Spraying contractors keep asking us for something that can replace a tractor pass when the ground is too wet to drive on. I want a big agricultural spraying drone for them: a 151 litre tank, 150 kg of liquid on board, and never more than 299 kg at take-off. It should put out 24 litres a minute over a strip at least 12 m wide, and get one full tank out on one battery charge. Stay on 67 V, because that's what our dealers' chargers and service benches are built for. The battery gets swapped by hand at every refill, so no single lift over 25 kg.

It travels on a farm trailer with a 2.5 m wide bed, so it has to fold to fit that, without tools, and it mustn't fall over while somebody is folding it. Ready to fly it can be up to 4.5 m across, which is what the usual field gateway and landing spot allow. It must not be able to start with something left unlocked. Everything lives in pesticide mist, fertiliser, rain and dust, and gets hosed down at night.

We'd build about 500 a year. I need the build cost, batteries included, at or under 16,000 euros. We're a casting, machining and moulding shop. Two limits to keep in mind: we can't run carbon-filled plastics, and we can't mould a thick solid section in one shot.

## Design

**Lifting 299 kg inside 4.5 m**

Take-off weight is 299 × 9.81 = 2,933 N, and that sizes everything above the tank. The span limit then decides how much air I can work on. Eight rotors in a flat ring could be about 1.3 m each within a width of 4.5 m, 10.6 m² in all, but they need eight arms and eight folding joints. Four discs of 1.7 m give 9.1 m² on four arms. I take the four, with two counter-rotating rotors on each arm. Single rotors would be simpler, but one dead motor would then take a whole corner's lift with it.

Ideal hover power is 2,933^1.5 / √(2 × 1.2 × 9.1) = 34 kW. At about 70 % overall efficiency that is 48 kW, or 720 A at 67 V and 6 kW a motor. With 1.5 m rotors it would be 6.8 kW, right at the 7 kW rating of the motor kit I want to buy, so 1.7 m stays. I estimate hover at 1,860 rpm. There 6 kW means at most 31 N m, against 32 N m rated and 55 N m peak. That is thin, and the lower rotor works in the upper one's wash, so the split must be measured. At 2,400 rpm thrust rises by (2,400/1,860)² = 1.66, which is my pull-up case. If one motor stops, its partner can give about 610 N of the 733 N that a corner needs at full weight. The flight computer then holds the opposite corner to 610 N too, and the other two at 2,933/2 − 610 = 857 N each, cancels the partner's torque through the six other motors, and lands at once. The partner then needs 31 × 1.66 = 51 N m of its 55 N m peak, so whether it lasts to the ground has to be tested.

The motors drive the propellers directly. Each kit's stator sits on a cast base and its magnets in a cast bell, which runs on two 6004 bearings on a fixed, hollow 20 mm shaft. Each speed controller is bought, rated 120 A against 90 A in hover.

**Blades the shop can mould**

A carbon blade would be lighter, but we can't mould the grade, and hand lay-up of 8,000 blades a year would break the price. So the blades are PA6-GF30, solid. The root is 17 mm thick, too much for one shot. I mould a spar a third of that thickness round a steel bush, then the aerofoil over it, so no layer at the root exceeds 6 mm. I estimate 11 kN of pull per blade at 2,400 rpm, which presses the nylon behind the 16 mm bush with 11,000/(16 × 17) = 40 MPa. Wet, warm nylon creeps and tires well below its dry strength, so the root has to be worked out for that, and spun in that state, before release. Each blade swings on a 12 mm shoulder screw held above and below, so it folds for the road.

**Arms that fold onto a trailer**

The arms are bought carbon tube, 65 × 3 mm, set 40 degrees off the cross axis. The front ones swing back 135 degrees. The rear ones have stubs 100 mm longer and swing forward 105 degrees, coming to rest outside the front pair. Stowed, the outermost motor axis lies 994 mm from the centreline and the end of its mount some 96 mm further, so the whole is just under 2.2 m wide.

A quarter of the weight, 733 N, acts 712 mm beyond the hinge: 522 N m. A threaded collar could close that joint, but it takes many turns in dirty hands. I use a 14 mm vertical pin on one side and a wedge-grooved jaw on the other, which draws two rims together. A lever pulls the jaw shut past centre, a sprung plunger pins the lever, and an eccentric keeper takes up wear. A sensor in the folding half sees the lever only when the arm is spread and the lever home, and the motors arm only when all four report.

At the root the moment is 733 × 1.13 = 828 N m. Of the four M8 screws on a 74 mm square, the lower two carry 828/0.074/2 = 5.6 kN each. The tube sees about 96 MPa there. Its weak place is the 8 mm hole for the aerial lead on the underside: 82 MPa nominal, and at least three times that at the edge. The pull-up raises all this by 1.66, to 9.3 kN a screw and over 400 MPa at the hole. That isn't shown to hold: the screws' preload and threads must be worked out for it, and a drilled tube loaded to it. If the tube fails, the hole moves to its side, where bending hardly pulls.

**The centre frame**

Welding would soften heat-treated aluminium just where the arms pull. Instead, two A356 investment castings hold the arm roots, and two 30 × 100 × 2 mm box tubes slide over their tongues, bonded and screwed. A 50 × 60 mm box keel between the packs encloses the busbars. Castings suit 500 a year: the dies are affordable and the arm angles come out of one milling fixture. Sheet lids close both castings, and the front one also carries the electronics and sensors under a moulded nose.

**Carrying and spreading the liquid**

The tank is rotomoulded HDPE, because at this volume a blow-moulding tool costs too much. It lies on two rails that hang from four load cells, and is bolted near its middle so it can grow sideways. Two bought pumps of 20 L/min hang on a tee under the sump, behind a strainer. Nozzles close under the body would give a narrow strip, so two folding booms put the outer pair about 2.4 m apart. Each of the four spinning-disc nozzles passes 9 L/min.

The landing legs are bent 35 mm tube. With the front arms and booms folded, the tank empty and the packs out, I estimate the centre of mass 313 mm behind centre. A plain skid would bear only to 275 mm and tip. With only the rear arms folded I put the centre of mass 220 mm ahead of centre. Farm machines have to park on a slope of 8.5 degrees, and with the centre of mass some 790 mm up, that shifts the load by another 790 × tan 8.5° = 118 mm, to 431 mm. So each leg, front and rear, rakes out into a heel that bears to 460 mm.

**Power and cables**

One battery would weigh 38 kg, over the lifting limit, so there are two packs of 19 kg and 38 Ah. They drop into guides onto shrouded sockets, and a sprung bolt holds each down. A sensor inside the pack, behind the bolt's pocket, reports over the pack's data pins when the bolt is home, and the motors arm only when both packs report it. The busbars are 40 × 8 mm aluminium. Half the hover current runs forward through them, 360/320 = 1.1 A/mm². Each controller has its own pair of leads inside the arm, with slack at the hinge, leaving through a rubber grommet that seals on the controller's back. The spray cables come down the rear legs and join the hoses along the booms.

**Building and servicing it**

Landing gear first, then the complete tank module on its load cells, then the frame, keel and sockets. Motors and propellers are built on the bench; propellers are balanced there. Each finished arm is pinned to its stub, the harness drawn through and the controllers plugged in. Booms, lids, electronics and nose follow, packs last. With its propeller off, a motor's screws are reached through ports in its bell, and it comes off as a unit.

**Check against the brief**

- Take-off mass 299 kg with 150 kg of liquid: missed. My budget was 138 kg empty, but the pieces and wiring as designed add up to about 162 kg. That leaves 137 kg of liquid, 13 kg short. The solid blades are part of it. At least 13 kg, plus whatever the boom and pin sensors and the fuses add, must come out of the castings and blades, whose strength and flutter speed then have to be worked out again.
- Tank of 151 litres: drawn to that volume; to be confirmed by filling the first moulding.
- 24 L/min: met on the ratings, 36 L/min at the nozzles.
- 12 m strip: to be tested.
- One tank per charge: to be tested. Current falls as the tank empties; I expect about 50 of 76 Ah over the spraying itself.
- 67 V: met. Lifts under 25 kg: met, 19 kg.
- 4.5 m spread: met, 4.0 m wide over the rear discs and 1.01 + 1.08 + 1.70 = 3.8 m long, so it passes a 4.5 m gateway and stands inside a 4.5 m square. Only the diagonal is longer, just under 4.8 m. 2.5 m trailer: met, just under 2.2 m. No catch holds the folded arms and booms, so six cam-buckle straps come with the aircraft for the road. Each ties one arm or boom to the landing gear on one side and to the edge of the bed on the other, so that it can't swing either way. The motors have no brake, and a rotor that turned on the road would swing its folded blades out to 994 + 810 = 1,804 mm from the centreline, past the edge of the bed at 1,250 mm. So four hook-and-loop bands come too, each closed by hand round one arm and its folded blades. No tools: met.
- Standing while folded: to be tested. By estimate the heels hold it to 10 degrees if the front arms go first and to 17 if the rear ones do, against the 8.5 degree slope. Heels that bore to 410 mm would hold it to only 7 degrees, and without heels in front it would be 4 degrees from tipping forward.
- No start unlocked: missed in part. The four arms' levers and both battery bolts are sensed and block the start. But an arm's sensor can't tell whether the plunger has pinned the lever, so that pin has to be sensed too. The booms have no sensor. Each boom needs one, wired into the same interlock, that answers only with the locking pin in the boom's tail. A switch on the pin alone won't do, because with the boom folded the pin springs out just as far.
- Spray and hosing: to be tested.
- 16,000 euros: not costed. Moulded blades, a rotomoulded tank, sawn tube and bought motor kits serve it.

Two more weak spots. The blades should be free of flutter to 2,880 rpm, but only a spin test will show it. And the motor branches have no fuses of their own, so a fault there relies on the packs' protection. Each branch needs a fuse at the busbar, sized to its cable and the motor's peak of 13,000/67 = 194 A. The lugs there stand only 16 mm apart, so the ends of the busbars have to be laid out again to make room.

The model that follows still carries the excess weight, and has neither the boom sensors nor the branch fuses, nor any sensing of the levers' pins, nor the straps and bands for the road. Until that is put right, the blades' roots and the arms' screws and tubes are shown to hold, and a landing with one motor stopped has been flown, I won't release it.

design.py (build123d, millimetres) builds the pieces and their assembly, and ends with product, the parts list, where each made piece names the folder of its shop programs. Its other words: bodies: what moves as one, the first standing still; joins: how the copies of a body hold; joints: a tree, each at 0 in the pose drawn; stops: copies that meet at the end of a range; order: each copy with the way it comes from, and how far; show: about six seconds of the product at work; carries: the load of its use; yearly: how many are made in a year; spec: the ratings, loads, sizes and flows of such a product; drives: what moves each axis; tools: tool points with their payload; balances: it walks, flies, swims or balances; harnesses: wires and cables with their ends, holds and runs, cut to length. Part 1 of 5:

FILE: design.py
"""Crop sprayer with four folding arms and eight coaxial rotors: 151 litres, 299 kg at take-off."""
import math
from collections import defaultdict, namedtuple
from functools import cache

from build123d import *


Bore = namedtuple("Bore", "at along d depth kind", defaults=["clear"])  # kind: clear, short (the drill stops at its depth), ream, tap or fine (through), blind (tapped)
X, Y, Z = Vector(1, 0, 0), Vector(0, 1, 0), Vector(0, 0, 1)
BOTH = (-1, 1)
CUT = Mode.SUBTRACT


def sin(degrees):
    return math.sin(math.radians(degrees))


def cos(degrees):
    return math.cos(math.radians(degrees))


def tan(degrees):
    return math.tan(math.radians(degrees))


# Screws: ISO 261 pitches (M12 fine), ISO 273 clearance holes, heads as (diameter, height, key)
PITCH = {3: 0.5, 4: 0.7, 5: 0.8, 6: 1, 8: 1.25, 10: 1.5, 12: 1.5}
FINE = 1  # pitch of the M8 on sensors and plungers, and of the M20 on the motor shafts
CLEAR = {3: 3.4, 4: 4.5, 5: 5.5, 6: 6.6, 8: 9}
CAP_HEAD = {3: (5.5, 3, 2.5), 4: (7, 4, 3), 5: (8.5, 5, 4), 6: (10, 6, 5), 8: (13, 8, 6)}
BUTTON_HEAD = {3: (5.7, 1.65, 2), 4: (7.6, 2.2, 2.5), 5: (9.5, 2.75, 3), 6: (10.5, 3.3, 4), 8: (14, 4.4, 5)}
SHOULDER_SCREW = {8: (6, 11, 13, 5.5, 4), 12: (10, 16, 18, 8, 6)}  # ISO 7379: thread, its length, head, height, key
NUT, THIN_NUT = {6: (10, 5.2, 7), 8: (13, 6.8, 9.2)}, {8: (13, 4, 4), 12: (18, 6, 6)}  # across flats, hexagon, whole height
CLINCH_NUT, CLINCH_SHANK, STUD = {4: (5.4, 7.9, 2)}, 0.9, 6  # shank, body, height; a standoff's stud
BOND, SLIP = 0.4, 0.3  # on the diameter of a cast bore: room for adhesive, and a clamp's play before it is drawn shut

# Layout
ARM_Z, ARM_ANGLE, ROOT_X, ROOT_Y = 882, 40, 280, 350
HINGE_FRONT, HINGE_REAR, OUTER_ARM = 318, 418, 712  # root to hinge, hinge to rotor axis
TUBE_D, TUBE_WALL, SLEEVE_D = 65, 3, 73
ROTOR_TILT, ROTOR_ROLL, ROTOR_LIFT, MOTOR_SEAT = 6, 1, 14, 68
# name, side, end, then where the upper and the lower propeller point, from the arm
ARMS = [("front left", -1, -1, 120, 119), ("front right", 1, -1, 105, 103), ("rear left", -1, 1, 111, 108), ("rear right", 1, 1, 117, 117)]

# Centre frame; heights from the arm axes
SHEET, FRAME_LOW, FRAME_TOP = 3, -52, 49
DECK_Z = ARM_Z + FRAME_TOP + SHEET
BEAM_IN, BEAM_WALL, ROOT_WALL, ROOT_HALF = 250, 4, 12, 52
OUTER_WALL, KNEE_WALL, KNEE_BLEND = 5.5, 7, 8  # the walls that take the arms' moments: across the frame, and round each arm's root
BEAM_OUT = ROOT_Y + ROOT_HALF * cos(ARM_ANGLE)
SIDE_X, SIDE_BEAM, TONGUE = 185, (30, 100, 2), (8, 115, 95.4)  # each tongue fills its side beam's height, and is bonded and screwed
SIDE_Z = FRAME_TOP - SIDE_BEAM[1] / 2
SIDE_SCREWS = [(y, SIDE_Z + z) for y in (148, 178, 208, 238) for z in (-36, 36)]
KNEE_X, KNEE_PORT = (191, 197), (16, 40, 123)  # the web that takes an arm's moment to a tongue; its cable way from the arm's bore: offset, diameter, depth
SIDE_PORT = (181, -26, 18)  # cable way into the side beam: x, z, diameter
LID_POST, POST_D, CLIP_POST, CABLE_CLIP = (150, 272), 12, (100, 333, -14), (22, 27, 21)
LID_SCREWS = [(s * x, y) for s in BOTH for x, y in (LID_POST, (70, 383), (215, 383))]
KEEL, KEEL_HALF, KEEL_NOTCH, HOLDER = (50, 60, 2), 254, (-25.3, 25.3), (2.5, 12)
KEEL_Z = FRAME_TOP - KEEL[1] / 2
BUS_W, BUS_T, LINK_W, LINK_T, LINK_Y, LINK_SCREW, LUG_X, TAB_X = 40, 8, 24, 6, 271, 10, 11, 22
BUS = {"plus": (26, 316, (291, 307)), "minus": (4, 376, (331, 349))}  # top face, half length, rows of lugs
LINK_Z = {"plus": BUS["plus"][0], "minus": BUS["minus"][0] - BUS_T - LINK_T}  # undersides: one link lies on its bar, the other under
TAB, LINK_TAP, BUS_WASHER = (20, 8), 70, (8.4, 18, 2)
LUG_T, BUS_TAP_Y, FLOOR_PORT = 1.5, 367, (70, 335, 24)
PLATE_FRONT, PLATE_SCREWS = -170, [(s * SIDE_X, y) for s in BOTH for y in (-120, 0, 120)]
FUSE_AT, FUSE, FUSE_SCREW, FUSE_LEAD = (120, 370), (60, 18, 22), 36, 22
FLANGE, FLANGE_T, FLANGE_BOLTS, ROOT_SLEEVE, TUBE_STOP = 102, 12, 74, (-60, 18), 4
ROOT_PIN = (-30, 5, 10)  # two pins key the bonded stub in its flange: x, diameter, length

# Packs
PACK_X, PACK_W, PACK_Y, PACK_Z, PACK_COLLAR = 95.5, 133, (-140, 190), (638, 990), (8, 10)
SOCKET, SOCKET_SCREW = (90, 54, -29, 43), (36, 10)  # width, depth, bottom, top
SHROUD, TAB_PORT, DATA_PORT = (82, 32, 22), 22, (12, -21, 13)
GUIDE, GUIDE_Y, GUIDE_SCREWS = (14, 20, 190), 100, (-5, 38)
PACK_LATCH, LATCH_SCREW = (26, (254, 312), 18), (19, (262, 304))  # width, ends, height
PACK_BOLT, PACK_NOSE, PACK_PLAY = (14, (4, 14), 8, 10), BEAM_IN - 4, 0.3  # width, underside and top, bite, travel

# Arm hinge; x along the arm from the joint face, the pin on +y
FOLD, PIN_Y, PIN_D, KNUCKLE_R, KNUCKLE_IN, KNUCKLE_OUT = 135, 60, 14, 13, 26, 43
REAR_STOWED = 105  # the rear arms come to rest outside the front ones
KNUCKLE_PLAY = 0.4
BUSH = (16, 12, 22, 1)  # outside, length, flange, its thickness
NECK_R, RIM_R, RIM_ROOT, RIM_EDGE, RIM_FLAT = 46, 57, 11, 8, 44
BASE_END, BASE_SEAT, BASE_MOUTH, HINGE_BOX, HINGE_WALL = -238, -120, 78, (-135, -28, 92, 104), 2
BASE_PANEL = [(-135, -39), (-62, -39), (-34, -20), (-34, 20), (-62, 39), (-135, 39)]
BASE_RECESS = [(-135, -36), (-63, -36), (-40, -20), (-40, 20), (-63, 36), (-135, 36)]  # behind the panel
SOCKET_CONE, SOCKET_END, TUBE_START, STUB_SCREW = (21, 40), 104, 6, -226
TUBE_SCREWS, TUBE_RIB = (72, 92), 39.5  # they key the bonded tube in its socket, and set the rotors' roll
EAR_Z, EAR_R, JAW_HALF, JAW_IN, JAW_OUT, JAW_ARC, JAW_OPEN, JAW_HEEL = 68, 9.5, 15, 49, 67, (25, 146), 35, 3
JAW_FACE, JAW_WAIST = JAW_HALF - 0.25, (3, 36, 3)  # between two scallops: half its width, their diameter and depth
JAW_SWELL, FORK_ANGLE, FORK_ROOT = 12, 142, 4  # the back deepens toward the lever's fork, where the arm's lift pries the rims apart
JAW_GRIP, GROOVE_EASE, GROOVE_ROOT = (30, 133), 0.5, 3.5  # the arc over which the wedge bears, its play beyond that, depth and radius of its root
LEVER_PIN, LEVER_T, LEVER_SLOT, LEVER_OPEN, PAST_CENTRE, DETENT = (-35, -EAR_Z), 10, 10.6, 45, 3, (-17, -78)
KEEPER_D, KEEPER_THROW = 14, 2  # an eccentric: turning it sets how hard the jaw is drawn
CATCH = (8, 15, 4, 4, (10, 5), (18, 17))  # index plunger: thread, its length, pin, travel, hexagon, knob
LEVER_BACK = [(-40, -79), (-20, -89), (10, -89), (26, -80), (48, -57), (44, -52)]
LEVER_NOSE, LEVER_THROAT = [(17, -60), (10, -60)], [(-9, -75), (-17, -65), (-35, -60), (-42, -63), (-44, -72)]
# The lock sensor sits in the folding half and sees a paddle on the lever, so it answers only with the arm spread, the jaw shut and the lever home
LOCK_X, LOCK_ANGLE, LOCK_SEAT, LOCK_GAP, LOCK_SENSOR, PADDLE = 19, 32, 50, 1.2, (8, 22), (48, 14, 4)
BUNG, ROOT_BUNG, ARM_BUNG = (24, 61, 10), -50, -330
AERIAL_BACK, AERIAL_CLAMP, AERIAL_LUG, AERIAL_LENGTH = 260, 34, (9, -58), 168

# Motor mount; x from the rotor axis
MOUNT_X, MOUNT_HALF, MOUNT_WALL, MOUNT_SLEEVE, TUBE_END = (-42, 58), 60, 4.5, -62, 50
MOUNT_STRIP, PILOT_DEPTH = 12, 7
MOUNT_WINDOW, CROSS_BOLT_X, BOLT_FLAT = (-28, 35, 52), -52, 35.8
END_CAP, END_CAP_SCREWS = (144, 14, 2.5), (40, 61)
END_CAP_Z = ROTOR_LIFT + MOUNT_X[1] * tan(ROTOR_TILT)
ESC_X, ESC_Y, ESC_H, ESC_EARS, ESC_EAR_Z, ESC_FINS = (-252, -52), (40, 70, 85), 90, (-74, -240), 51, (16, 9)
ESC_GLAND = (4, 16, 62)  # the step on its outer end, where the phases leave
ESC_PORT, SADDLE_T = (-205, 32), 12
PORT_COLLAR, PORT_WALL, PORT_PRESS, PORT_SQUEEZE = 42, 1.2, 0.4, 1.5  # the port's grommet: diameter, edging, and what the tube and the controller squeeze

# Motor; z from the mount's face
SHAFT_D, SHAFT_HEAD, SHAFT_TOP, SHAFT_BORE = 20, (30, 5), 79, 12
SHAFT_NUT, SHAFT_RELIEF, SPACER = (32, 26, 6), (18.5, 2), (20.1, 25)  # KM4 on M20 x 1: outside, face, height
JOURNAL_D, SHAFT_PRESS, STATOR_PRESS, MAGNET_BOND = 19.98, 0.06, 0.09, 0.1  # g6, the inner rings slide on; the others on diameter
BEARING, BEARING_SEAT, BEARING_Z = (20, 42, 12), 41.97, (24, 59)  # 6004-2RS C3 in P7 seats, with retaining compound
BASE_R, BASE_FLOOR, BASE_RIM, BASE_SCREW, BASE_VENTS = 74, 6, 17, 27, 30
DRAIN, DRAIN_AT, DRAIN_SLOPE = (4, 8), (49, 2.7), 40  # two holes empty the well round the bearings: diameter and length; radius and height of the mouth
STATOR_R, STATOR_Z, SLOTS = (48, 70.5), (27, 61), 36
MAGNET_R, MAGNET_Z, POLES = (71.2, 73.5, 76), (24, 64), 42
BELL_R, BELL_Z, BELL_WEB, BELL_HUB, BELL_GROOVES = 79, (22, 73), 4, (19.5, 26), (9, 27, 4.4, 2, 0.8)  # count, first, pitch, width, depth
BELL_PORTS, BELL_SPOKES, BELL_VENTS = (32.5, 44), (8, 6, 8), (58, 20)  # the base's screws go in between the spokes (count, width, depth)
FAN_R, FAN_Z, FAN_VANES, FAN_SPIGOT, PAD_Z = 86, (79, 83), 24, 41.93, 90
TERMINAL_R, TERMINAL_PITCH, TERMINAL_TIP = 86, 15, 9
BLADE_PIVOT, BLADE_ROOT, BLADE_WASHER, BLADE_BOLT, BLADE_FOLD, BLADE_STOWED = 50, (44, 17), 1.5, (12, 25), 90, 80
BLADE_BUSH = (12.1, 16)  # moulded into the root, which pulls 11 kN at 2400 rpm
BLADE_PLAY, BLADE_SPRING = 0.4, (25, 12.2, 0.7, 1.1)  # DIN 2093 C25: outside, bore, thickness, fitted height (1.6 free, 530 N)
BLADE_STACK = PAD_Z + BLADE_ROOT[1] + 2 * BLADE_WASHER
BLADE_Z = PAD_Z + BLADE_WASHER + BLADE_ROOT[1] / 2
CLAMP_Z, CLAMP_LENGTH, CLAMP_SCREW, CLAMP_SEAT, CLAMP_RECESS = (BLADE_STACK + BLADE_PLAY, 118), 76, 21, 111, 20
# The outer half stays about a tenth of its chord thick, so that it is stiff in twist
# from the pivot: station, leading edge, trailing edge, thickness, pitch
BLADE_ROWS = [(10, 19, -19, 16.5, 0), (35, 21, -21, 16.5, 2), (65, 24, -29, 16.5, 10), (100, 28, -49, 16, 18), (145, 33, -75, 14, 21),
              (200, 35, -84, 12.5, 20), (280, 34, -77, 11, 16), (325, 32.5, -72, 10.6, 14.5), (370, 31, -67, 10.2, 13), (460, 28, -57, 9.4, 11), (550, 24, -49, 8.2, 10),
              (640, 19, -41, 6.4, 9), (710, 13, -35, 4.4, 8), (755, 6, -31, 3, 7), (783, -4, -28, 2, 7), (800, -15, -26, 1.8, 7)]
BLADE_DROOP, BLADE_EDGE, BLADE_CAMBER, BLADE_NECK, BLADE_GATE = 10, 1, 0.025, 145, (5, 4)
FOIL = (0, 0.02, 0.08, 0.2, 0.4, 0.6, 0.8, 1)  # where a section's points lie along its chord
# A blade is solid, and moulded in two shots so that its thick half has neither voids nor sinks
SPAR_SHARE, SPAR_EYE = 1 / 3, 38  # the first shot: its part of the thickness, and its eye
SPAR_NOSE, SPAR_TAILS = 0.04, (0.84, 0.8, 0.74, 0.68, 0.64, 0.62, 0.58, 0.57, 0.56, 0.54, 0.48, 0.36, 0.2)  # in parts of the chord, station by station

# Landing gear
LEG_D, LEG_WALL, LEG_X, LEG_Y, SPLAY, LEG_BEND, LEG_SLEEVE = 35, 2.5, 195, 345, 15, 70, 43
LEG_TOP = ARM_Z + FRAME_LOW
LEG_LENGTH = (LEG_TOP - LEG_D / 2) / cos(SPLAY)
HEEL_RAKE, HEEL_STRAIGHT = 75, 85  # each leg rakes out into a heel, so that the aircraft stands while only its front or only its rear arms are folded
RAKE_CORNER, HEEL_CORNER = LEG_BEND * tan(HEEL_RAKE / 2), LEG_BEND * tan((90 + HEEL_RAKE) / 2)
HEEL_SLANT = RAKE_CORNER + HEEL_STRAIGHT + HEEL_CORNER
HEEL_REACH, HEEL_RISE = HEEL_SLANT * sin(HEEL_RAKE), HEEL_SLANT * cos(HEEL_RAKE)
LEG_SOCKET, LEG_STOP, LEG_FLANGE, LEG_SCREW = 152, 14, (64, 9), 22
PINCH_X, PINCH_HALF, SLIT = 26, 8, (3, 36)
CROSS_Z, CROSS_GAP, TEE_RUN, TEE_BRANCH, TEE_GAP = 593, 24, (-44, 62), (134, 41), 0.5
TEE_SWELL, TEE_PAD = 3, 46  # each half is deepened fore and aft against the load cell's twist; length of the cell's pad
TEE_SCREWS = [(35, -27), (-17, -41), (-38, 29), (-62, -25)]

# Tank and carrier
TANK_WALL, TANK_BLEND, LIP_BLEND, TANK_DECK, LIP_Z, TANK_TOP, SUMP_Z, SUMP_PORT = 4, 10, 8, 620, 603, 634, 185, 64
# half depth, and the right half of the outline there
TANK_ROWS = [(140, [(380, 254), (512, 380), (512, 553)]), (197, [(446, 317), (512, 380), (512, 553)])]
WAIST_ROWS = [(180, [(495, 500), (495, TANK_DECK)])]
BELLY_ROWS = [(150, [(150, 274), (288, 345), (288, 538)]), (250, [(150, 274), (228, 340), (228, 538)]), (276, [(170, 296), (212, 334), (212, 524)])]
SUMP_ROWS = [(150, [(140, SUMP_Z), (232, 315)]), (214, [(181, 243), (232, 315)])]
LEDGE_ROWS = [(230, [(125, 257), (125, 320)])]
# half depth, and the outline of the right one of a pair
WING_ROWS = [(180, [(338, 332), (440, 332), (500, 386), (500, 535), (338, 535)]), (226, [(382, 346), (454, 346), (496, 386), (496, 514), (382, 514)])]
SHOULDER_ROWS = [(170, [(132, 500), (250, 500), (236, 564), (146, 564)]), (236, [(132, 500), (222, 500), (212, 564), (146, 564)])]
# the lips that lie on the rails, each from one y to another; the rear one is lower and carries the filler
FILLER, FILLER_D = (340, 76, 624), 110
LIP_ROWS = [[(y, [(198, LIP_Z), (472, LIP_Z), (472, FILLER[2]), (198, FILLER[2])]) for y in (-40, 222)],
            [(y, [(190, LIP_Z), (480, LIP_Z), (480, 628), (462, TANK_TOP), (230, TANK_TOP), (190, 629)]) for y in (-222, 0)]]
RAIL_D, RAIL_WALL, RAIL_Y, RAIL_HALF = 30, 2, 200, 519  # 7 mm beside each flank of the tank for its tolerance and swelling
TANK_BOLT_X, TANK_BOSS = 55, (36, 16, 14)  # bolted to the rails near its middle, so that it can grow; each boss's flange, barrel and depth
RAIL_Z = LIP_Z - RAIL_D / 2
GUARD, GUARD_Z, GUARD_RIBS = (224, 3, 11), (452, 606), (5, 27)  # half width, wall, depth; count and pitch on each end
CELL_X, CELL, CELL_Z, CELL_SCREW = 147, (30, 12), 619, 11
SPRAY_BOX, SPRAY_EAR = (160, 195, 300, 49, 76), 96

# Outlet and pumps; from the pumps' axis
PUMP_Z, OUTLET_D, OUTLET_WALL, OUTLET_PORT, OUTLET_LOW, OUTLET_FLANGE = 139, 72, 4, (60, 64), -50, (86, 4)
OUTLET_THREAD = 10  # length of its M60 x 2 and M72 x 2
BASKET, BASKET_SEAT = (50, 86), (31, 35)  # the strainer's rim stands in a seat above the pumps' ports
UNION, PUMP_D, PUMP_END, PUMP_OUTLET = (44, 74, 74), 63, 163, 96
PUMP_BANDS, PUMP_BAND, OUTLET_BEADS = (86, 155), (3, 42), (-34, 33)

# Booms; x along the boom from the leg
BOOM_Z, BOOM_RISE, BOOM_HINGE, BOOM_D, BOOM_TUBE, BOOM_TIP, BOOM_FOLD = 260, 10, 115, 25, (137, 700), 868, 90
BOOM_EYE, BOOM_TONGUE, BOOM_WASHER, BOOM_CHEEK, BOOM_STOP, BOOM_STOP_D = 14, 13.8, 1.6, 7, -48, 12
BOOM_LOCK, BOOM_TAIL, INDEX = -68, (-77, -17), (12, 20, 6, 6, (14, 7), (25, 24))  # index plunger, as CATCH
BOOM_CLIPS, CLIP_LOOP, TWIN_X, OUTRIGGER, OUTRIGGER_D = (193, 430), (27, 22), 586, (118, 58), 16
TWIN_SEAT, HOSES = 17, (14, 10)  # the cross bolt's seats; hoses of 10 and 7.5 bore
BRACKET_Z = (-20, 78)  # the sleeve pinches at its upper end, to leave room for the heel's bends below it
KNUCKLE_SEAT, CLIP_DIP, DROP_TURN = 42, 20, 60
VALVE_AT, VALVE, VALVE_SCREW, VALVE_PORT = (-95, 25), (70, 50, 44), 20, (7, 34)
HEAD_OUTLINE = [(-186, -22), (-83, -28), (-36, -50), (24, -46), (20, -14), (-40, 33), (-129, 38), (-182, 20)]
HEAD_SCREWS, HEAD_SLEEVE, NOZZLE_AT, NOZZLE_LEAN = [(-156, -10), (-85, -12), (-52, -23), (-135, 20), (-40, 12)], (-256, 33), (-6, -50), 4
HEAD_HORNS, HEAD_SEAM = [((10, -6), -13, 43), ((-15, 11), -3, 24)], -221  # foot, lean, length
DROP_OUTLINE = [(-30, -78), (30, -78), (33, -54), (15, 2), (-15, 2), (-33, -54)]
DROP_SCREWS, DROP_AT = [(-11, -48), (11, -48)], -80
SHELL_DEPTH, SHELL_WALL, NOZZLE_NECK, NOZZLE_D, NOZZLE_BODY, NOZZLE_GUARD = 24, 2.5, (28, 16), 48, 48, (90, 20)
NECK_FLANGE, NECK_FLATS, COLLAR_D = (34, 8.6, 11), 24, 36  # the flange lies on the shells' collar, and the hexagon in their rib
NOZZLE_SCREWS = [(-14, -5), (-14, -28)]
SHELL_SEAT, SHELL_GAP, SHELL_COLLAR, SHELL_RIB, NOZZLE_PORTS = 4, 0.3, (-2, 6), 1.6, (-20, -31)

# Nose
NOSE_WALL, NOSE_FRONT, SEAM_Z = 3, -635, 956
BACK_T, MASK_SEAL, HOOD_SEAL = 2, (2, 3), (1.1, 1.5)  # the foam seals: their gap, and their free thickness
NOSE_BACK = -BEAM_OUT - BACK_T - MASK_SEAL[0]
MASK_REAR = [(247, SEAM_Z), (238, 920), (222, 868), (198, 818), (162, 789), (120, 775)]
MASK_FRONT = [(120, SEAM_Z), (106, 920), (86, 868), (68, 822), (62, 804), (54, 793)]
CHIN = (738, 810, 63, 86, 6)  # bottom, top, their half widths, lead over the face
LAMP = [(123, 943), (195, 951), (195, 944), (179, 936), (136, 861), (116, 844), (91, 840), (76, 831)]
PANEL = [(-111, 938), (-63, 813), (63, 813), (111, 938)]
LIDAR_WINDOW, CAMERA_WINDOW, PANE = (54, 42, 786), (70, 21, 750), 2
MASK_SCREWS, BULKHEAD_Y = [(s * x, z) for s in BOTH for x, z in ((184, 905), (120, 797))], -535
BACK_SCREWS = [(s * x, ARM_Z - 18) for s in BOTH for x in (45, 170)]
HOOD_REAR, HOOD_SHOULDER, HOOD_SLOPE = (232, -254), 1006, ((-625, 969), (-400, 1001))
CROWN = [(966, 70, 212, -622, -262), (1046, 113, 113, -420, -278)]  # height, half width in front and behind, front, back
POD = [(990, 12, 70, -552, -330), (1082, 29, 30, -490, -385)]
POD_TAIL = -364.6
HOOD_RIM, HOOD_SEAM = DECK_Z + HOOD_SEAL[0], SEAM_Z + HOOD_SEAL[0]
HOOD_STEP = [(NOSE_FRONT - 100, DECK_Z - 100), (0, DECK_Z - 100), (0, HOOD_RIM), (1.3 - BEAM_OUT, HOOD_RIM), (0.9 - BEAM_OUT, HOOD_SEAM), (NOSE_FRONT - 100, HOOD_SEAM)]
HOOD_SCREWS, HOOD_POST = [(s * 92, y) for s in BOTH for y in (-484, -296)], 70
RTK_AT, RTK_Z, RTK_D = (184, -335), 1017, (52, 45, 23)

# Electronics
HUB_Y, HUB, HUB_SCREWS, HUB_POST, BOARD_T = -470, (150, 70), (68, 28), 6, 1.6
LAMP_AT, LAMP_LEAN, LAMP_BOARD, LAMP_SCREW = (128, 880), 28, (34, 84), 36
DECK_PORT, DECK_BEND, SHELF_HALF = (112, -345, 26), 4, 228
TERRAIN_PORT = (-112, -450)
DECK_PORTS = [*((s * DECK_PORT[0], DECK_PORT[1]) for s in BOTH), TERRAIN_PORT]
BULKHEAD = [(38, 745), (38, 786), (122, 788), (166, 826), (192, 895), (192, 915)]
# width, length, height, ears' spacing
MODULES = {"Flight computer": (120, 70, 32, 134), "Power module": (60, 44, 20, 74), "Front radar": (90, 76, 28, 104), "Lidar": (50, 40, 80, 64), "Camera": (36, 14, 80, 50),
           "Terrain radar": (42, 30, 76, 56)}
OPTICS, OPTICS_POST = {"Lidar": (44, 33), "Camera": (13, 13)}, 20  # their lenses reach into the mask's openings, up to the panes
MODULE_EAR, COMPUTER_Y, POWER_AT, RADAR_Z, TERRAIN_Z, MAST_Y, MAST = 3, -326, (168, -450), 876, 766, 325, (100, 80, 114)
MAST_PORT = (-36, MAST_Y, 14)
SENSOR_NETS, LAMP_NETS = ["GND", "CAN2H", "CAN2L"], ["+12V_LAMP", "LAMP_RETURN"]
# the hub board's sockets: place, and nets from pin 1
HUB_PLUGS = {
    "supply": ((62, -12), ["+12V_IN", "GND"]),
    "computer": ((0, 26), ["+12V_FC", "+12V_FC", "GND", "GND", "CAN1H", "CAN1L", "CAN2H", "CAN2L", "VIDEO_P", "VIDEO_N", "LOCKED", "LAMPS_ON", *(f"PWM{n}" for n in range(1, 9))]),
    **{name: ((side * 42, 17 + 8 * end), [f"PWM{2 * k - 1}", "GND", "CAN1H", "CAN1L", f"PWM{2 * k}", "GND", "CAN1H", "CAN1L", "+12V_LOCK", "GND", f"LOCK{k}"])
       for k, (name, side, end, *_) in enumerate(ARMS, 1)},
    "Front radar": ((0, -26), ["+12V_RADAR", *SENSOR_NETS]), "Lidar": ((24, -26), ["+12V_LIDAR", *SENSOR_NETS]),
    "Camera": ((-24, -26), ["+12V_CAMERA", "GND", "VIDEO_P", "VIDEO_N"]),
    "Mast radar": ((-48, -5), ["+12V_MAST", *SENSOR_NETS]), "payload": ((42, -5), SENSOR_NETS), "Terrain radar": ((-66, -13), ["+12V_TERRAIN", *SENSOR_NETS]),
    "left pack": ((-67, 9), SENSOR_NETS), "right pack": ((67, 9), SENSOR_NETS),
    "left lamp": ((-50, -26), LAMP_NETS), "right lamp": ((50, -26), LAMP_NETS)}

# Holes that pieces share
ROOT_BOLTS = [(a * FLANGE_BOLTS / 2, b * FLANGE_BOLTS / 2) for a in BOTH for b in BOTH]
LEG_BOLTS = [(a * LEG_SCREW, b * LEG_SCREW) for a in BOTH for b in BOTH]
BASE_BOLTS = [(a * BASE_SCREW, b * BASE_SCREW) for a in BOTH for b in BOTH]
CLAMP_BOLTS = [(a * CLAMP_SCREW, b * CLAMP_SCREW) for a in BOTH for b in BOTH]
CAP_BOLTS = [(a * END_CAP_SCREWS[0], b * END_CAP_SCREWS[1]) for a in BOTH for b in BOTH]
HUB_BOLTS = [(a * HUB_SCREWS[0], b * HUB_SCREWS[1]) for a in BOTH for b in BOTH]
LINK_BOLTS = [(a * LINK_SCREW, LINK_Y) for a in BOTH]
LATCH_BOLTS = [(a * LATCH_SCREW[0], y) for a in BOTH for y in LATCH_SCREW[1]]


# ---------------------------------------------------------------- Features

def on(frame, *point):
    """A point of a frame, in the frame's parent."""
    return (frame * Pos(*point)).position


def toward(frame, way):
    return on(frame, way) - frame.position


def swung(point, pivot, angle):
    u, v = point[0] - pivot[0], point[1] - pivot[1]
    return pivot[0] + u * cos(angle) - v * sin(angle), pivot[1] + u * sin(angle) + v * cos(angle)


def mirrored(half):
    return [*half, *((-u, v) for u, v in reversed(half))]


def inset(points, by):
    """A counter-clockwise outline with each side moved inward."""
    out = []
    for a, b, c in zip([points[-1], *points], points, [*points[1:], points[0]]):
        n, m = (Z.cross(Vector(*q) - Vector(*p)).normalized() for p, q in ((a, b), (b, c)))
        out.append(tuple(Vector(*b) + (n + m) * (by / (1 + n.dot(m))))[:2])
    return out


def outline(plane, points, radius=0):
    with BuildSketch(plane) as sketch:
        Polygon(*points, align=None)
        if radius:
            fillet(sketch.vertices(), radius)
    return sketch.sketch


def oblong(width, height, u=0, v=0):
    return [(u + a * width / 2, v + b * height / 2) for a, b in ((-1, -1), (1, -1), (1, 1), (-1, 1))]


def pad(plane, points, start, end, radius=0, mode=Mode.ADD):
    """Sketch an outline and extrude it from start to end along the plane's normal."""
    extrude(outline(plane.offset(start), points, radius), end - start, dir=plane.z_dir, mode=mode)


def block(xs, ys, zs, mode=Mode.ADD):
    with Locations((sum(xs) / 2, sum(ys) / 2, sum(zs) / 2)):
        Box(*(abs(b - a) for a, b in (xs, ys, zs)), mode=mode)


def boss(plane, at, d, start, end, mode=Mode.ADD, end_d=None):
    """A round boss or hole on the plane; with end_d it tapers."""
    foot = Plane(plane.from_local_coords((*at, start)), x_dir=plane.x_dir, z_dir=plane.z_dir * (end - start))
    length = abs(end - start)
    add(Solid.make_cone(d / 2, end_d / 2, length, foot) if end_d else Solid.make_cylinder(d / 2, length, foot), mode=mode)


def turned(profile, axis=Axis.Z, mode=Mode.ADD):
    """Revolve a profile of (radius, length) about Z or X."""
    revolve(outline(Plane.XZ, profile if axis == Axis.Z else [(x, r) for r, x in profile]), axis, mode=mode)


def drill(bores):
    tools = []
    for bore in bores:
        mouth, r = Plane(bore.at, z_dir=bore.along), bore.d / 2
        profile = [(0, 0), (r, 0), (r, bore.depth), (0, bore.depth)]
        if bore.kind == "blind":
            core, deep = r - PITCH[bore.d] / 2, bore.depth + 3 * PITCH[bore.d]
            profile[3:] = [(core, bore.depth), (core, deep), (0, deep + 0.6 * core)]
        tools.append(mouth.location * Solid.revolve(outline(Plane.XZ, profile).face(), 360, Axis.Z))
    add(tools, mode=CUT)


def pinch_bores(spots, d, half):
    """Screws along +y across a slit: clear in the first ear, tapped in the second."""
    return [*(Bore((x, -half, z), Y, CLEAR[d], half - SLIT[0] / 2) for x, z in spots), *(Bore((x, half, z), -Y, d, half - SLIT[0] / 2, "tap") for x, z in spots)]


TOP, FRONT, END, O = Plane.XY, Plane.XZ, Plane.YZ, (0, 0)  # FRONT's normal is -y
ROOTS = [Pos(ROOT_X, ROOT_Y) * Rot(0, 0, ARM_ANGLE), Pos(-ROOT_X, ROOT_Y) * Rot(0, 0, 180 - ARM_ANGLE)]
ROTOR_AXIS = Pos(0, 0, ROTOR_LIFT) * Rot(0, -ROTOR_TILT, 0)
SEATS = [ROTOR_AXIS * Rot(flip, 0, 0) * Pos(0, 0, MOTOR_SEAT) for flip in (0, 180)]


def leg_x(z):
    return LEG_X + (LEG_TOP - z) * tan(SPLAY)


# ---------------------------------------------------------------- Nose

def cheek(y, wall=0):
    """Half the mask's section at y, from the seam down; with wall, that of its inside."""
    length = NOSE_BACK - NOSE_FRONT
    u = max((NOSE_BACK - y) / length, 0)
    blend, rate = 0.15 * u + 0.85 * u ** 3.6, (0.15 + 3.06 * u ** 2.6) / length
    shifts = [Vector(*f) - Vector(*r) for r, f in zip(MASK_REAR, MASK_FRONT)]
    skin = [Vector(*r) + shift * blend for r, shift in zip(MASK_REAR, shifts)]
    points = []
    for k, (point, shift) in enumerate(zip(skin, shifts)):
        inward = -X if k == 0 else (skin[min(k + 1, len(skin) - 1)] - skin[k - 1]).cross(Z).normalized()
        points.append(point + inward * wall * math.hypot(1, rate * shift.dot(inward)))
    points[-1] = Vector(points[-1].X, skin[-1].Y + wall)
    return [(p.X, p.Y) for p in points]


def nose_stations(wall):
    return [NOSE_BACK + (NOSE_FRONT + wall - NOSE_BACK) * u for u in (0, 0.17, 0.34, 0.5, 0.64, 0.76, 0.86, 0.94, 1)]


@cache
def mask_body(wall=0):
    with BuildPart() as body:
        for y in nose_stations(wall):
            half = cheek(y, wall)
            other = [(-x, z) for x, z in half]
            with BuildSketch(FRONT.offset(-y)):
                with BuildLine():
                    Spline(*half)
                    Line(half[-1], other[-1])
                    Spline(*reversed(other))
                    Line(other[0], half[0])
                make_face()
        loft()
    return body.part


@cache
def chin_body(wall=0):
    low, high, narrow, wide, lead = CHIN
    face = mirrored([(narrow, low), (wide - 4, low + 34), (wide, high)])
    with BuildPart() as body:
        loft([outline(FRONT.offset(-y), inset(face, wall + draft), 8 - wall) for y, draft in ((NOSE_FRONT - lead + wall, 0), (NOSE_BACK, -3))])
    return body.part


def mask_room():
    """What the core forms: the inside, less the screw bosses."""
    with BuildPart() as room:
        add([mask_body(NOSE_WALL), chin_body(NOSE_WALL)])
        for at in MASK_SCREWS:
            boss(FRONT, at, 11, -BULKHEAD_Y, -NOSE_FRONT, CUT, end_d=14)
    return room.part


def lamp_opening(side, gap=0):
    """It widens toward the front, so that the lens seats on the draft."""
    face = [(side * x, z) for x, z in LAMP[::-side]]
    with BuildPart() as opening:
        loft([outline(FRONT.offset(-y), inset(face, by + gap)) for y, by in ((BULKHEAD_Y, 1), (NOSE_FRONT - 10, -1))], ruled=True)
    return opening.part


def mask_windows():
    with BuildPart() as windows:
        add([lamp_opening(side) for side in BOTH])
        pad(FRONT, inset(PANEL, 8), -NOSE_FRONT - 10, -NOSE_FRONT + 10, 4)
        for width, height, z in (LIDAR_WINDOW, CAMERA_WINDOW):
            pad(FRONT, oblong(width - 8, height - 7, 0, z), -NOSE_FRONT, -NOSE_FRONT + 10, 3)
        for at in MASK_SCREWS:
            boss(FRONT, at, CLEAR[3], -BULKHEAD_Y, -BULKHEAD_Y + NOSE_WALL)
            boss(FRONT, at, 6.2, -BULKHEAD_Y + NOSE_WALL, -NOSE_FRONT, end_d=8.4)
    return windows.part


def make_nose_mask():
    with BuildPart() as mask:
        add([mask_body(), chin_body()])
        add(mask_room(), mode=CUT)
        add(mask_windows(), mode=CUT)
    return mask.part


def make_lens_right():
    with BuildPart() as lens:
        add(lamp_opening(1, 0.02))
        add(mask_body(), mode=Mode.INTERSECT)
        add(mask_body(NOSE_WALL), mode=CUT)
        split(bisect_by=END.offset(lens.part.bounding_box().max.X - 0.6), keep=Keep.BOTTOM)  # land for the gate
    return lens.part


def make_lens_left():
    with BuildPart() as lens:
        add(make_lens_right())
        mirror(about=END, mode=Mode.REPLACE)
    return lens.part


def make_radar_panel():
    with BuildPart() as panel:
        pad(TOP, [(x, z - RADAR_Z) for x, z in PANEL], 0, PANE, 2)
    return panel.part


def make_lidar_window():
    with BuildPart() as pane:
        pad(TOP, oblong(*LIDAR_WINDOW[:2]), 0, PANE, 10)
    return pane.part


def make_camera_window():
    with BuildPart() as pane:
        pad(TOP, oblong(*CAMERA_WINDOW[:2]), 0, PANE, 2)
    return pane.part


def hood_plan(z, inward, behind):
    """The hood's outline at a height: it follows the mask's rim, and runs back over the crossbeam."""
    curve = [(cheek(y, min(inward, 6))[0][0] - max(inward - 6, 0), y) for y in nose_stations(inward)]
    other = [(-x, y) for x, y in curve]
    x, y = HOOD_REAR[0] - inward, HOOD_REAR[1] - behind
    with BuildSketch(TOP.offset(z)) as plan:
        with BuildLine():
            Spline(*other)
            Line(other[-1], curve[-1])
            Spline(*reversed(curve))
            Polyline(curve[0], (x, y), (-x, y), other[0])
        make_face()
    return plan.sketch


def facets(corners, faces, wall):
    """A convex body, symmetric in x, from the corners of its right half; each face names three of them, or two if it runs straight across."""
    corners = [Vector(*c) for c in corners]
    middle = sum(corners, Vector()) / len(corners)
    middle = Vector(0, middle.Y, middle.Z)
    with BuildPart() as body:
        with Locations(middle):
            Box(900, 900, 400)
        for face in faces:
            a, b, c = (corners[k] for k in face) if len(face) == 3 else (corners[face[0]], corners[face[1]], corners[face[0]] + X)
            normal = (b - a).cross(c - a).normalized()
            normal *= math.copysign(1, normal.dot(middle - a))
            for side in BOTH if len(face) == 3 else (1,):
                at = a + normal * wall
                split(bisect_by=Plane((side * at.X, at.Y, at.Z), z_dir=(side * normal.X, normal.Y, normal.Z)), keep=Keep.TOP)
    return body.part


@cache
def crown_body(wall=0):
    (z0, nose0, wide0, front0, back0), (z1, nose1, wide1, front1, back1) = CROWN
    corners = [(nose0, front0, z0), (wide0, front1, z0), (wide0, back0, z0), (nose1, front1, z1), (wide1, back1, z1), (0, front0, z0 - 2 * wall), (0, back0, z0 - 2 * wall)]
    return facets(corners, [(0, 3), (3, 4), (2, 4), (5, 6), (0, 1, 3), (1, 2, 3)], wall)


@cache
def hood_body(wall=0):
    (y0, z0), (y1, z1) = HOOD_SLOPE
    lean = 1.4 * wall
    with BuildPart() as body:
        loft([hood_plan(DECK_Z, lean - 0.6, wall - 0.6), hood_plan(SEAM_Z + 1, lean, wall), hood_plan(HOOD_SHOULDER, 36 + lean, 6 + wall)], ruled=True)
        split(bisect_by=Plane((0, y0, z0 - wall), z_dir=(0, z0 - z1, y1 - y0)), keep=Keep.BOTTOM)
        split(bisect_by=TOP.offset(HOOD_SHOULDER - 1 - wall), keep=Keep.BOTTOM)
        add(crown_body(wall))
        for side in BOTH:
            boss(TOP, (side * RTK_AT[0], RTK_AT[1]), RTK_D[0] + 16 - 2 * wall, RTK_Z - 40 - wall, RTK_Z - wall, end_d=RTK_D[0] - 2 * wall)
    return body.part


def hood_room():
    with BuildPart() as room:
        add(hood_body(NOSE_WALL))
        for at in HOOD_SCREWS:
            boss(TOP, at, 13, DECK_Z + HOOD_POST, CROWN[1][0], CUT, end_d=15)
    return room.part


def hood_windows():
    with BuildPart() as windows:
        for at in HOOD_SCREWS:
            boss(TOP, at, CLEAR[4], DECK_Z + HOOD_POST, DECK_Z + HOOD_POST + NOSE_WALL)
            boss(TOP, at, 8, DECK_Z + HOOD_POST + NOSE_WALL, CROWN[1][0] + 1, end_d=9.5)
        for side in BOTH:
            boss(TOP, (side * RTK_AT[0], RTK_AT[1]), 12.4, RTK_Z - 5, RTK_Z + 1)
    return windows.part


def make_hood():
    with BuildPart() as hood:
        add(hood_body())
        add(hood_room(), mode=CUT)
        add(hood_windows(), mode=CUT)
        pad(END, HOOD_STEP, -300, 300, mode=CUT)
    return hood.part


def make_hood_seal():
    """Foam tape under the hood's rim: along the mask, down the nose back, and round over the deck."""
    thick, step = HOOD_SEAL[1], FRONT.offset(BEAM_OUT)
    with BuildPart() as seal:
        for plane, keep, z in ((step, Keep.TOP, SEAM_Z), (step, Keep.BOTTOM, DECK_Z)):
            extrude((hood_plan(z, 0, 0) - hood_plan(z, 4, 4)).split(plane, keep), thick, dir=Z)
        for side in BOTH:
            block((side * (MASK_REAR[0][0] - 5), side * MASK_REAR[0][0]), (-BEAM_OUT, thick - BEAM_OUT), (DECK_Z, SEAM_Z + thick))
    return seal.part


@cache
def pod_body(wall=0):
    (z0, nose0, wide0, front0, back0), (z1, nose1, wide1, front1, back1) = POD
    corners = [(nose0, front0, z0), (wide0 + 20, front1 + 70, z0), (wide0 + 20, back0, z0), (nose1, front1, z1), (wide1, back1, z1), (0, front0, z0 - 2 * wall), (0, back0, z0 - 2 * wall)]
    with BuildPart() as body:
        add(facets(corners, [(0, 3), (3, 4), (2, 4), (5, 6), (0, 1, 3), (1, 2, 3)], wall))
        split(bisect_by=FRONT.offset(-POD_TAIL), keep=Keep.TOP)
    return body.part


def pod_mouth():
    with BuildPart() as mouth:
        plan = mirrored([(9, -541), (22, -497)])
        loft([outline(TOP.offset(z), inset(plan, by), 3 - by) for z, by in ((POD[0][0], 1), (POD[1][0], -1))])
    return mouth.part


def make_pod():
    with BuildPart() as pod:
        add(pod_body())
        add([pod_body(SHELL_WALL), crown_body(), pod_mouth()], mode=CUT)
    return pod.part


BACK_RIM = [(CHIN[2] + 2, CHIN[0] - 3), (CHIN[3] - 1, CHIN[0] + 33), (CHIN[3], MASK_REAR[-1][1]), *MASK_REAR[::-1]]
BACK_OUTLINE = mirrored([*BACK_RIM, (SHELF_HALF + 3, SEAM_Z), (SHELF_HALF + 3, DECK_Z - 5), (185, ARM_Z - 8)])
SEAL_OUTLINE = mirrored([*BACK_RIM, (MASK_REAR[0][0] - 10, SEAM_Z), *inset(mirrored(BACK_RIM), 10)[len(BACK_RIM) - 2::-1]])


def make_nose_back():
    """Closes the mask behind, and leads its heat into the crossbeam"""
    with BuildPart() as back:
        pad(TOP, BACK_OUTLINE, 0, BACK_T)
        drill([Bore((x, z, 0), Z, CLEAR[4], BACK_T) for x, z in BACK_SCREWS])
    return back.part


def make_mask_seal():
    """Stuck on the nose back; the mask's rim sinks into it"""
    with BuildPart() as seal:
        pad(TOP, SEAL_OUTLINE, 0, MASK_SEAL[1])
    return seal.part


# ---------------------------------------------------------------- Blades

def blade_section(row, fractions, face):
    """Points of a station's upper (1) or lower (-1) face, or of its mean line (0), as (y, z).
    The section is solid and carries its mass well forward, which keeps the blade from fluttering."""
    station, lead, trail, thick, pitch = row
    droop = BLADE_DROOP * (station / BLADE_ROWS[-1][0]) ** 12
    camber = BLADE_CAMBER * (lead - trail) * min(pitch / 10, 1)
    points, oval = [], max(1 - station / BLADE_NECK, 0) / 2  # the neck is fuller than the aerofoil
    for f in fractions:
        y, g = lead + (trail - lead) * f, min(max(f, 0), 1)
        half = (thick - BLADE_EDGE / 3) * math.sqrt(g) * (1.75 * (1 - oval) * (1 - g) ** 2 + 0.75 * oval * (1 - g ** 4)) + BLADE_EDGE / 2 * g
        points.append((y, y * tan(pitch) - droop + 4 * camber * f * (1 - f) + face * half))
    return points


def foil(station, points):
    """Sketch a section, from the trailing edge over the nose and back."""
    with BuildSketch(END.offset(station)) as section:
        with BuildLine():
            add(Edge.make_spline([Vector(*p) for p in points], parameters=[-math.sqrt(f) for f in FOIL[::-1]] + [math.sqrt(f) for f in FOIL[1:]]))
            Line(points[-1], points[0])
        make_face()
    return section.sketch


def spar_section(row, tail):
    chord = [SPAR_NOSE + (tail - SPAR_NOSE) * f for f in FOIL]
    faces = [[blade_section(row, [at], side * SPAR_SHARE * min(math.sqrt(10 * f), 1))[0] for at, f in zip(chord, FOIL)] for side in BOTH]
    return faces[1][::-1] + faces[0][1:]


@cache
def blade_body():
    d, thick = BLADE_ROOT
    with BuildPart() as blade:
        loft([foil(row[0], blade_section(row, FOIL[::-1], 1) + blade_section(row, FOIL[1:], -1)) for row in BLADE_ROWS])
        turned([(0, -thick / 2), (d / 2 - 0.2, -thick / 2), (d / 2, 0), (d / 2 - 0.2, thick / 2), (0, thick / 2)])
        pad(END, oblong(*(v + 0.2 for v in BLADE_GATE)), -d / 2 - 0.1, 2 - d / 2)  # land for the gate
        boss(TOP, O, BLADE_BUSH[1], -thick, thick, CUT)
    return blade.part


@cache
def make_spar_ccw():
    half, r = BLADE_ROOT[1] * SPAR_SHARE / 2, SPAR_EYE / 2
    with BuildPart() as spar:
        loft([foil(row[0], spar_section(row, tail)) for row, tail in zip(BLADE_ROWS, SPAR_TAILS)], ruled=True)
        turned([(0, -half), (r - 0.2, -half), (r, 0), (r - 0.2, half), (0, half)])
        pad(END, oblong(*(v + 0.2 for v in BLADE_GATE)), -r - 0.1, 3 - r)  # land for the gate
        boss(TOP, O, BLADE_BUSH[1], -2 * half, 2 * half, CUT)
    return spar.part


@cache
def spar_room():
    """The spar with the stub that its gate leaves."""
    with BuildPart() as room:
        add(make_spar_ccw())
        pad(END, oblong(*(v + 0.2 for v in BLADE_GATE)), -SPAR_EYE / 2 - 0.2, -SPAR_EYE / 2)
    return room.part


@cache
def make_blade_ccw():
    with BuildPart() as blade:
        add(blade_body())
        add(spar_room(), mode=CUT)
    return blade.part


def other_hand(piece):
    with BuildPart() as part:
        add(piece)
        mirror(about=FRONT, mode=Mode.REPLACE)
    return part.part


def make_spar_cw():
    return other_hand(make_spar_ccw())


def make_blade_cw():
    return other_hand(make_blade_ccw())


# ---------------------------------------------------------------- Tank

def cushion(rows, corner, wall):
    """One lobe of the tank: flat faces between the outlines at each y, with every edge rounded."""
    with BuildPart() as lobe:
        ConvexPolyhedron([(x, y + corner * ((k == 0) - (k == len(rows) - 1)), z) for k, (y, face) in enumerate(rows) for x, z in inset(face, corner)])
        offset(amount=corner - wall, kind=Kind.ARC)
    return lobe.part


@cache
def tank_half(wall=0):
    """The right half of the outside; with wall, of the inside."""
    def deep(rows):
        return [(end * y, face) for end in BOTH for y, face in rows[::end]]

    def wide(rows):
        return deep([(y, mirrored(half)) for y, half in rows])

    # each lobe, the radius of its edges, and that of its fillet to the rest
    lobes = [(wide(WAIST_ROWS), LIP_BLEND, 6.5), (wide(BELLY_ROWS), TANK_BLEND, 8), (wide(SUMP_ROWS), TANK_BLEND, 7), (wide(LEDGE_ROWS), TANK_BLEND, 5),
             (deep(WING_ROWS), TANK_BLEND, 6), (deep(SHOULDER_ROWS), TANK_BLEND, 4.5), *((rows, LIP_BLEND, 5) for rows in LIP_ROWS)]
    with BuildPart() as tank:
        add(cushion(wide(TANK_ROWS), TANK_BLEND, wall))
        for rows, corner, blend in lobes:
            before, lobe = tank.part, cushion(rows, corner, wall)
            add(lobe, clean=False)
            fillet(new_edges(before, lobe, combined=tank.part).sort_by(Axis(O, (1, 2, 4))), blend + wall)
        split(bisect_by=END, keep=Keep.TOP)
    return tank.part


WAIST_Y = WAIST_ROWS[0][0]
TANK_BORES = [Bore((s * TANK_BOLT_X, e * WAIST_Y, RAIL_Z), -e * Y, TANK_BOSS[1] + 0.5, TANK_WALL + 1) for s in BOTH for e in BOTH]


def make_tank():
    with BuildPart() as tank:
        add(tank_half(), clean=False)
        add(tank_half(TANK_WALL), clean=False, mode=CUT)
        drill([Bore(FILLER, -Z, FILLER_D, 10), Bore((0, 0, SUMP_Z), Z, SUMP_PORT, 10), *TANK_BORES])
        mirror(about=END)
    return tank.part


# ---------------------------------------------------------------- Centre frame
# A casting's function takes its machining stock; with none it gives the finished piece.

CORNER_OUT, CORNER_IN = (tuple(on(ROOTS[0], 0, y))[:2] for y in (ROOT_HALF, -ROOT_HALF))
BEAM_HALF = [(CORNER_IN[0] - (CORNER_IN[1] - BEAM_IN) / tan(ARM_ANGLE), BEAM_IN), CORNER_IN, CORNER_OUT]
TONGUE_X = SIDE_X + SIDE_BEAM[0] / 2 - SIDE_BEAM[2]
SOCKET_TABS = [(side * TAB_X, LINK_Z[pole] - TAB[1] / 2) for pole, side in (("plus", 1), ("minus", -1))]
SOCKET_PORTS = [*((x, z, TAB_PORT) for x, z in SOCKET_TABS), DATA_PORT]
SOCKET_BOLTS = [(s * PACK_X + e * SOCKET_SCREW[0], SOCKET[2] - SOCKET_SCREW[1]) for s in BOTH for e in BOTH]

CROSSBEAM_BORES = [
    *(Bore(on(root, 0, y, z), toward(root, -X), 8, ROOT_WALL + 2, "tap") for root in ROOTS for y, z in ROOT_BOLTS),
    *(Bore((s * TONGUE_X, y, z), -s * X, 6, TONGUE[0], "tap") for s in BOTH for y, z in SIDE_SCREWS),
    *(Bore((x, y, FRAME_TOP), -Z, 5, 12, "blind") for x, y in LID_SCREWS),
    *(Bore((s * CLIP_POST[0], *CLIP_POST[1:]), -Z, 5, 12, "blind") for s in BOTH),
    *(Bore((s * LEG_X + x, LEG_Y + y, FRAME_LOW), Z, CLEAR[6], BEAM_WALL) for s in BOTH for x, y in LEG_BOLTS),
    *(Bore((s * SIDE_PORT[0], BEAM_IN, SIDE_PORT[1]), Y, SIDE_PORT[2], BEAM_WALL) for s in BOTH),
    *(Bore((s * PACK_X + x, BEAM_IN, z), Y, d, BEAM_WALL) for s in BOTH for x, z, d in SOCKET_PORTS),
    *(Bore((x, BEAM_IN, z), Y, 5, 9.5, "blind") for x, z in SOCKET_BOLTS),
    *(Bore(on(root, 0, -s * KNEE_PORT[0]), toward(root, -X), *KNEE_PORT[1:], "short") for s, root in zip(BOTH, ROOTS)),
    *(Bore((s * FUSE_AT[0] + e * FUSE_SCREW, FUSE_AT[1], FRAME_LOW), Z, 4, BEAM_WALL, "tap") for s in BOTH for e in BOTH),  # the spare pair drains the beam
    *(Bore((x, BEAM_OUT, z - ARM_Z), -Y, 4, OUTER_WALL, "tap") for x, z in BACK_SCREWS),
    Bore((*FLOOR_PORT[:2], FRAME_LOW), Z, FLOOR_PORT[2], BEAM_WALL)]


def crossbeam_room():
    heights = FRAME_LOW + BEAM_WALL, FRAME_TOP
    with BuildPart() as room:
        pad(TOP, inset(mirrored(BEAM_HALF), KNEE_WALL), *heights)
        for root in ROOTS:
            split(bisect_by=Plane(on(root, -ROOT_WALL, 0), z_dir=toward(root, -X)), keep=Keep.TOP)
        block((-KNEE_X[1], KNEE_X[1]), (BEAM_IN, BEAM_OUT), heights, CUT)
        fillet(room.edges().filter_by(Axis.Z), KNEE_BLEND)
        pad(TOP, mirrored([(KNEE_X[0], BEAM_IN + BEAM_WALL), (KNEE_X[0], BEAM_OUT - OUTER_WALL)]), *heights)
        fillet(room.edges().group_by(Axis.Z)[0], 2)
        for x, y in LID_SCREWS:
            boss(TOP, (x, y), POST_D, FRAME_LOW, FRAME_TOP, CUT)
        for side in BOTH:
            boss(TOP, (side * CLIP_POST[0], CLIP_POST[1]), POST_D - 1, FRAME_LOW, CLIP_POST[2], CUT)
        for x, z in SOCKET_BOLTS:
            block((x - 5, x + 5), (BEAM_IN, BEAM_IN + 15), (FRAME_LOW, z + 5), CUT)
    return room.part


def make_crossbeam(stock=0):
    thick, length, height = TONGUE
    with BuildPart() as beam:
        pad(TOP, mirrored(BEAM_HALF), FRAME_LOW, FRAME_TOP, 1)
        add(crossbeam_room(), mode=CUT)
        block(KEEL_NOTCH, (BEAM_IN, KEEL_HALF + 1), (FRAME_TOP - KEEL[1], FRAME_TOP), CUT)
        for side, root in zip(BOTH, ROOTS):
            pad(END, oblong(length + 4, height, BEAM_IN - length / 2 + 2, SIDE_Z), side * (TONGUE_X - thick), side * TONGUE_X, 3)
            if not stock:
                boss(Plane(root * END.location), O, SLEEVE_D + 0.2, -ROOT_WALL, 0, CUT)
        if not stock:
            drill(CROSSBEAM_BORES)
    return beam.part


SIDE_BEAM_BORES = [*(Bore((SIDE_BEAM[0] / 2, e * y, z - SIDE_Z), -X, CLEAR[6], SIDE_BEAM[2]) for e in BOTH for y, z in SIDE_SCREWS),
                   *(Bore((-SIDE_BEAM[0] / 2, e * GUIDE_Y, z), X, 3.3, SIDE_BEAM[2]) for e in BOTH for z in GUIDE_SCREWS),
                   *(Bore((0, y, SIDE_BEAM[1] / 2), -Z, 3.3, SIDE_BEAM[2]) for x, y in PLATE_SCREWS if x > 0)]


def box_tube(width, height, wall, half):
    pad(FRONT, oblong(width, height), -half, half)
    pad(FRONT, oblong(width - 2 * wall, height - 2 * wall), -half, half, mode=CUT)


def make_side_beam():
    with BuildPart() as beam:
        box_tube(*SIDE_BEAM, BEAM_IN)
        drill(SIDE_BEAM_BORES)
    return beam.part


def make_keel():
    """Carries the packs' inner edges and encloses the busbars"""
    with BuildPart() as keel:
        box_tube(*KEEL, KEEL_HALF)
    return keel.part


def bus_holder_room():
    wall, length = HOLDER
    with BuildPart() as room:
        extrude(outline(TOP.offset(wall), oblong(*(v - 2 * KEEL[2] - 0.1 - 4 for v in KEEL[:2]))), length, taper=-0.5)
    return room.part


def make_bus_holder():
    wall, length = HOLDER
    with BuildPart() as holder:
        pad(TOP, oblong(KEEL[0] + 6, KEEL[1] - 0.4), 0, wall, 2)
        extrude(outline(TOP.offset(wall), oblong(*(v - 2 * KEEL[2] - 0.1 for v in KEEL[:2])), 1), length, taper=0.5)
        add(bus_holder_room(), mode=CUT)
        for top, _, _ in BUS.values():
            pad(TOP, oblong(BUS_W + 0.2, BUS_T + 0.2, 0, top - BUS_T / 2 - KEEL_Z), 0, wall, mode=CUT)
    return holder.part


def lug_spots(pole):
    """Two for each arm, and those of the fused leads."""
    return [(s * LUG_X, e * y) for s in BOTH for e in BOTH for y in BUS[pole][2]] + ([(0, e * BUS_TAP_Y) for e in BOTH] if pole == "minus" else [(LUG_X, -LINK_Y)])


def busbar_bores(pole):
    return [Bore((*at, BUS_T), -Z, d, BUS_T, "tap") for d, spots in ((6, lug_spots(pole)), (8, LINK_BOLTS)) for at in spots]


def make_busbar(pole):
    with BuildPart() as bar:
        pad(TOP, oblong(BUS_W, 2 * BUS[pole][1]), 0, BUS_T)
        drill(busbar_bores(pole))
    return bar.part


LINK_BORES = [*(Bore((x, 0, LINK_T), -Z, CLEAR[8], LINK_T) for s in BOTH for x in (s * PACK_X, s * LINK_SCREW - TAB_X)), Bore((LINK_TAP, 0, LINK_T), -Z, 6, LINK_T, "tap")]


def make_bus_link():
    with BuildPart() as link:
        pad(TOP, oblong(2 * PACK_X + LINK_W, LINK_W), 0, LINK_T)
        drill(LINK_BORES)
    return link.part


def ears(module, u, v):
    return [(u + s * MODULES[module][3] / 2, v) for s in BOTH]


LID_HALF = [(x - 1, y) for x, y in BEAM_HALF]
PLATE_NUTS = [(s * PACK_X + x, y) for s in BOTH for x, y in LATCH_BOLTS]
PLATE_BORES = [*(Bore((*at, SHEET), -Z, CLINCH_NUT[4][0], SHEET) for at in PLATE_NUTS), *(Bore((s * MAST[2] / 2, MAST_Y, SHEET), -Z, 3, SHEET, "tap") for s in BOTH)]
GUIDE_X = SIDE_X - SIDE_BEAM[0] / 2 - GUIDE[0] / 2 - PACK_X  # from a pack's middle


def make_pack_plate(stock=0):
    """Lid of the rear crossbeam; the packs hang in its two windows, where tongues run in their inner grooves"""
    edge = SIDE_X + SIDE_BEAM[0] / 2
    with BuildPart() as plate:
        pad(TOP, mirrored([(edge, PLATE_FRONT), (edge, BEAM_IN), *LID_HALF]), 0, SHEET, 3)
        for side in BOTH:
            pad(TOP, oblong(PACK_W + 2, BEAM_IN - PACK_Y[0] + 1, side * PACK_X, (BEAM_IN + PACK_Y[0] - 1) / 2), 0, SHEET, 4, CUT)
            for end in BOTH:
                pad(TOP, oblong(*GUIDE[:2], side * (PACK_X - GUIDE_X), end * GUIDE_Y), 0, SHEET, 2)
        boss(TOP, MAST_PORT[:2], MAST_PORT[2], 0, SHEET, CUT)
        drill([Bore((x, y, 0), Z, CLEAR[5], SHEET) for x, y in LID_SCREWS] + [Bore((x, y, 0), Z, CLEAR[4], SHEET) for x, y in PLATE_SCREWS])
        if not stock:
            drill(PLATE_BORES)
    return plate.part


LAMP_SCREWS = [swung((s * LAMP_AT[0], LAMP_AT[1] + e * LAMP_SCREW), (s * LAMP_AT[0], LAMP_AT[1]), -s * LAMP_LEAN) for s in BOTH for e in BOTH]
ON_BULKHEAD = {"Front radar": RADAR_Z, "Lidar": LIDAR_WINDOW[2], "Camera": CAMERA_WINDOW[2]}
ON_DECK = {"Flight computer": (0, COMPUTER_Y), "Power module": POWER_AT}
DECK_BORES = [
    *(Bore((x, y, DECK_Z), -Z, CLINCH_NUT[4][0], SHEET) for x, y in HOOD_SCREWS),
    *(Bore((x, y, DECK_Z), -Z, 3, SHEET, "tap") for name, at in ON_DECK.items() for x, y in ears(name, *at)),
    *(Bore((x, HUB_Y + y, DECK_Z), -Z, 3, SHEET, "tap") for x, y in HUB_BOLTS),
    *(Bore((x, BULKHEAD_Y, z), Y, 3, SHEET, "tap") for name, height in (*ON_BULKHEAD.items(), ("Terrain radar", TERRAIN_Z)) for x, z in ears(name, 0, height)),
    *(Bore((x, BULKHEAD_Y, z), Y, 3, SHEET, "tap") for x, z in (*MASK_SCREWS, *LAMP_SCREWS))]


def deck_faces():
    """The deck's two flats: the shelf as (x, y), the bulkhead as (x, z)."""
    bend_y, bend_z = BULKHEAD_Y + SHEET + DECK_BEND, DECK_Z - SHEET - DECK_BEND
    with BuildSketch() as shelf:
        Polygon(*mirrored([(BULKHEAD[-1][0], bend_y), (SHELF_HALF, -BEAM_OUT), *((x, -y) for x, y in LID_HALF[::-1])]), align=None)
        fillet(shelf.vertices().filter_by_position(Axis.Y, bend_y + 1, 0), 3)
        with Locations([(x, -y) for x, y in LID_SCREWS]):
            Circle(CLEAR[5] / 2, mode=CUT)
        with Locations(DECK_PORTS):
            Circle(DECK_PORT[2] / 2, mode=CUT)
    with BuildSketch() as bulkhead:
        Polygon(*mirrored([*BULKHEAD, (BULKHEAD[-1][0], bend_z)]), align=None)
        fillet(bulkhead.vertices().filter_by_position(Axis.Y, 0, bend_z - 1), 4)
    return shelf.sketch, bulkhead.sketch
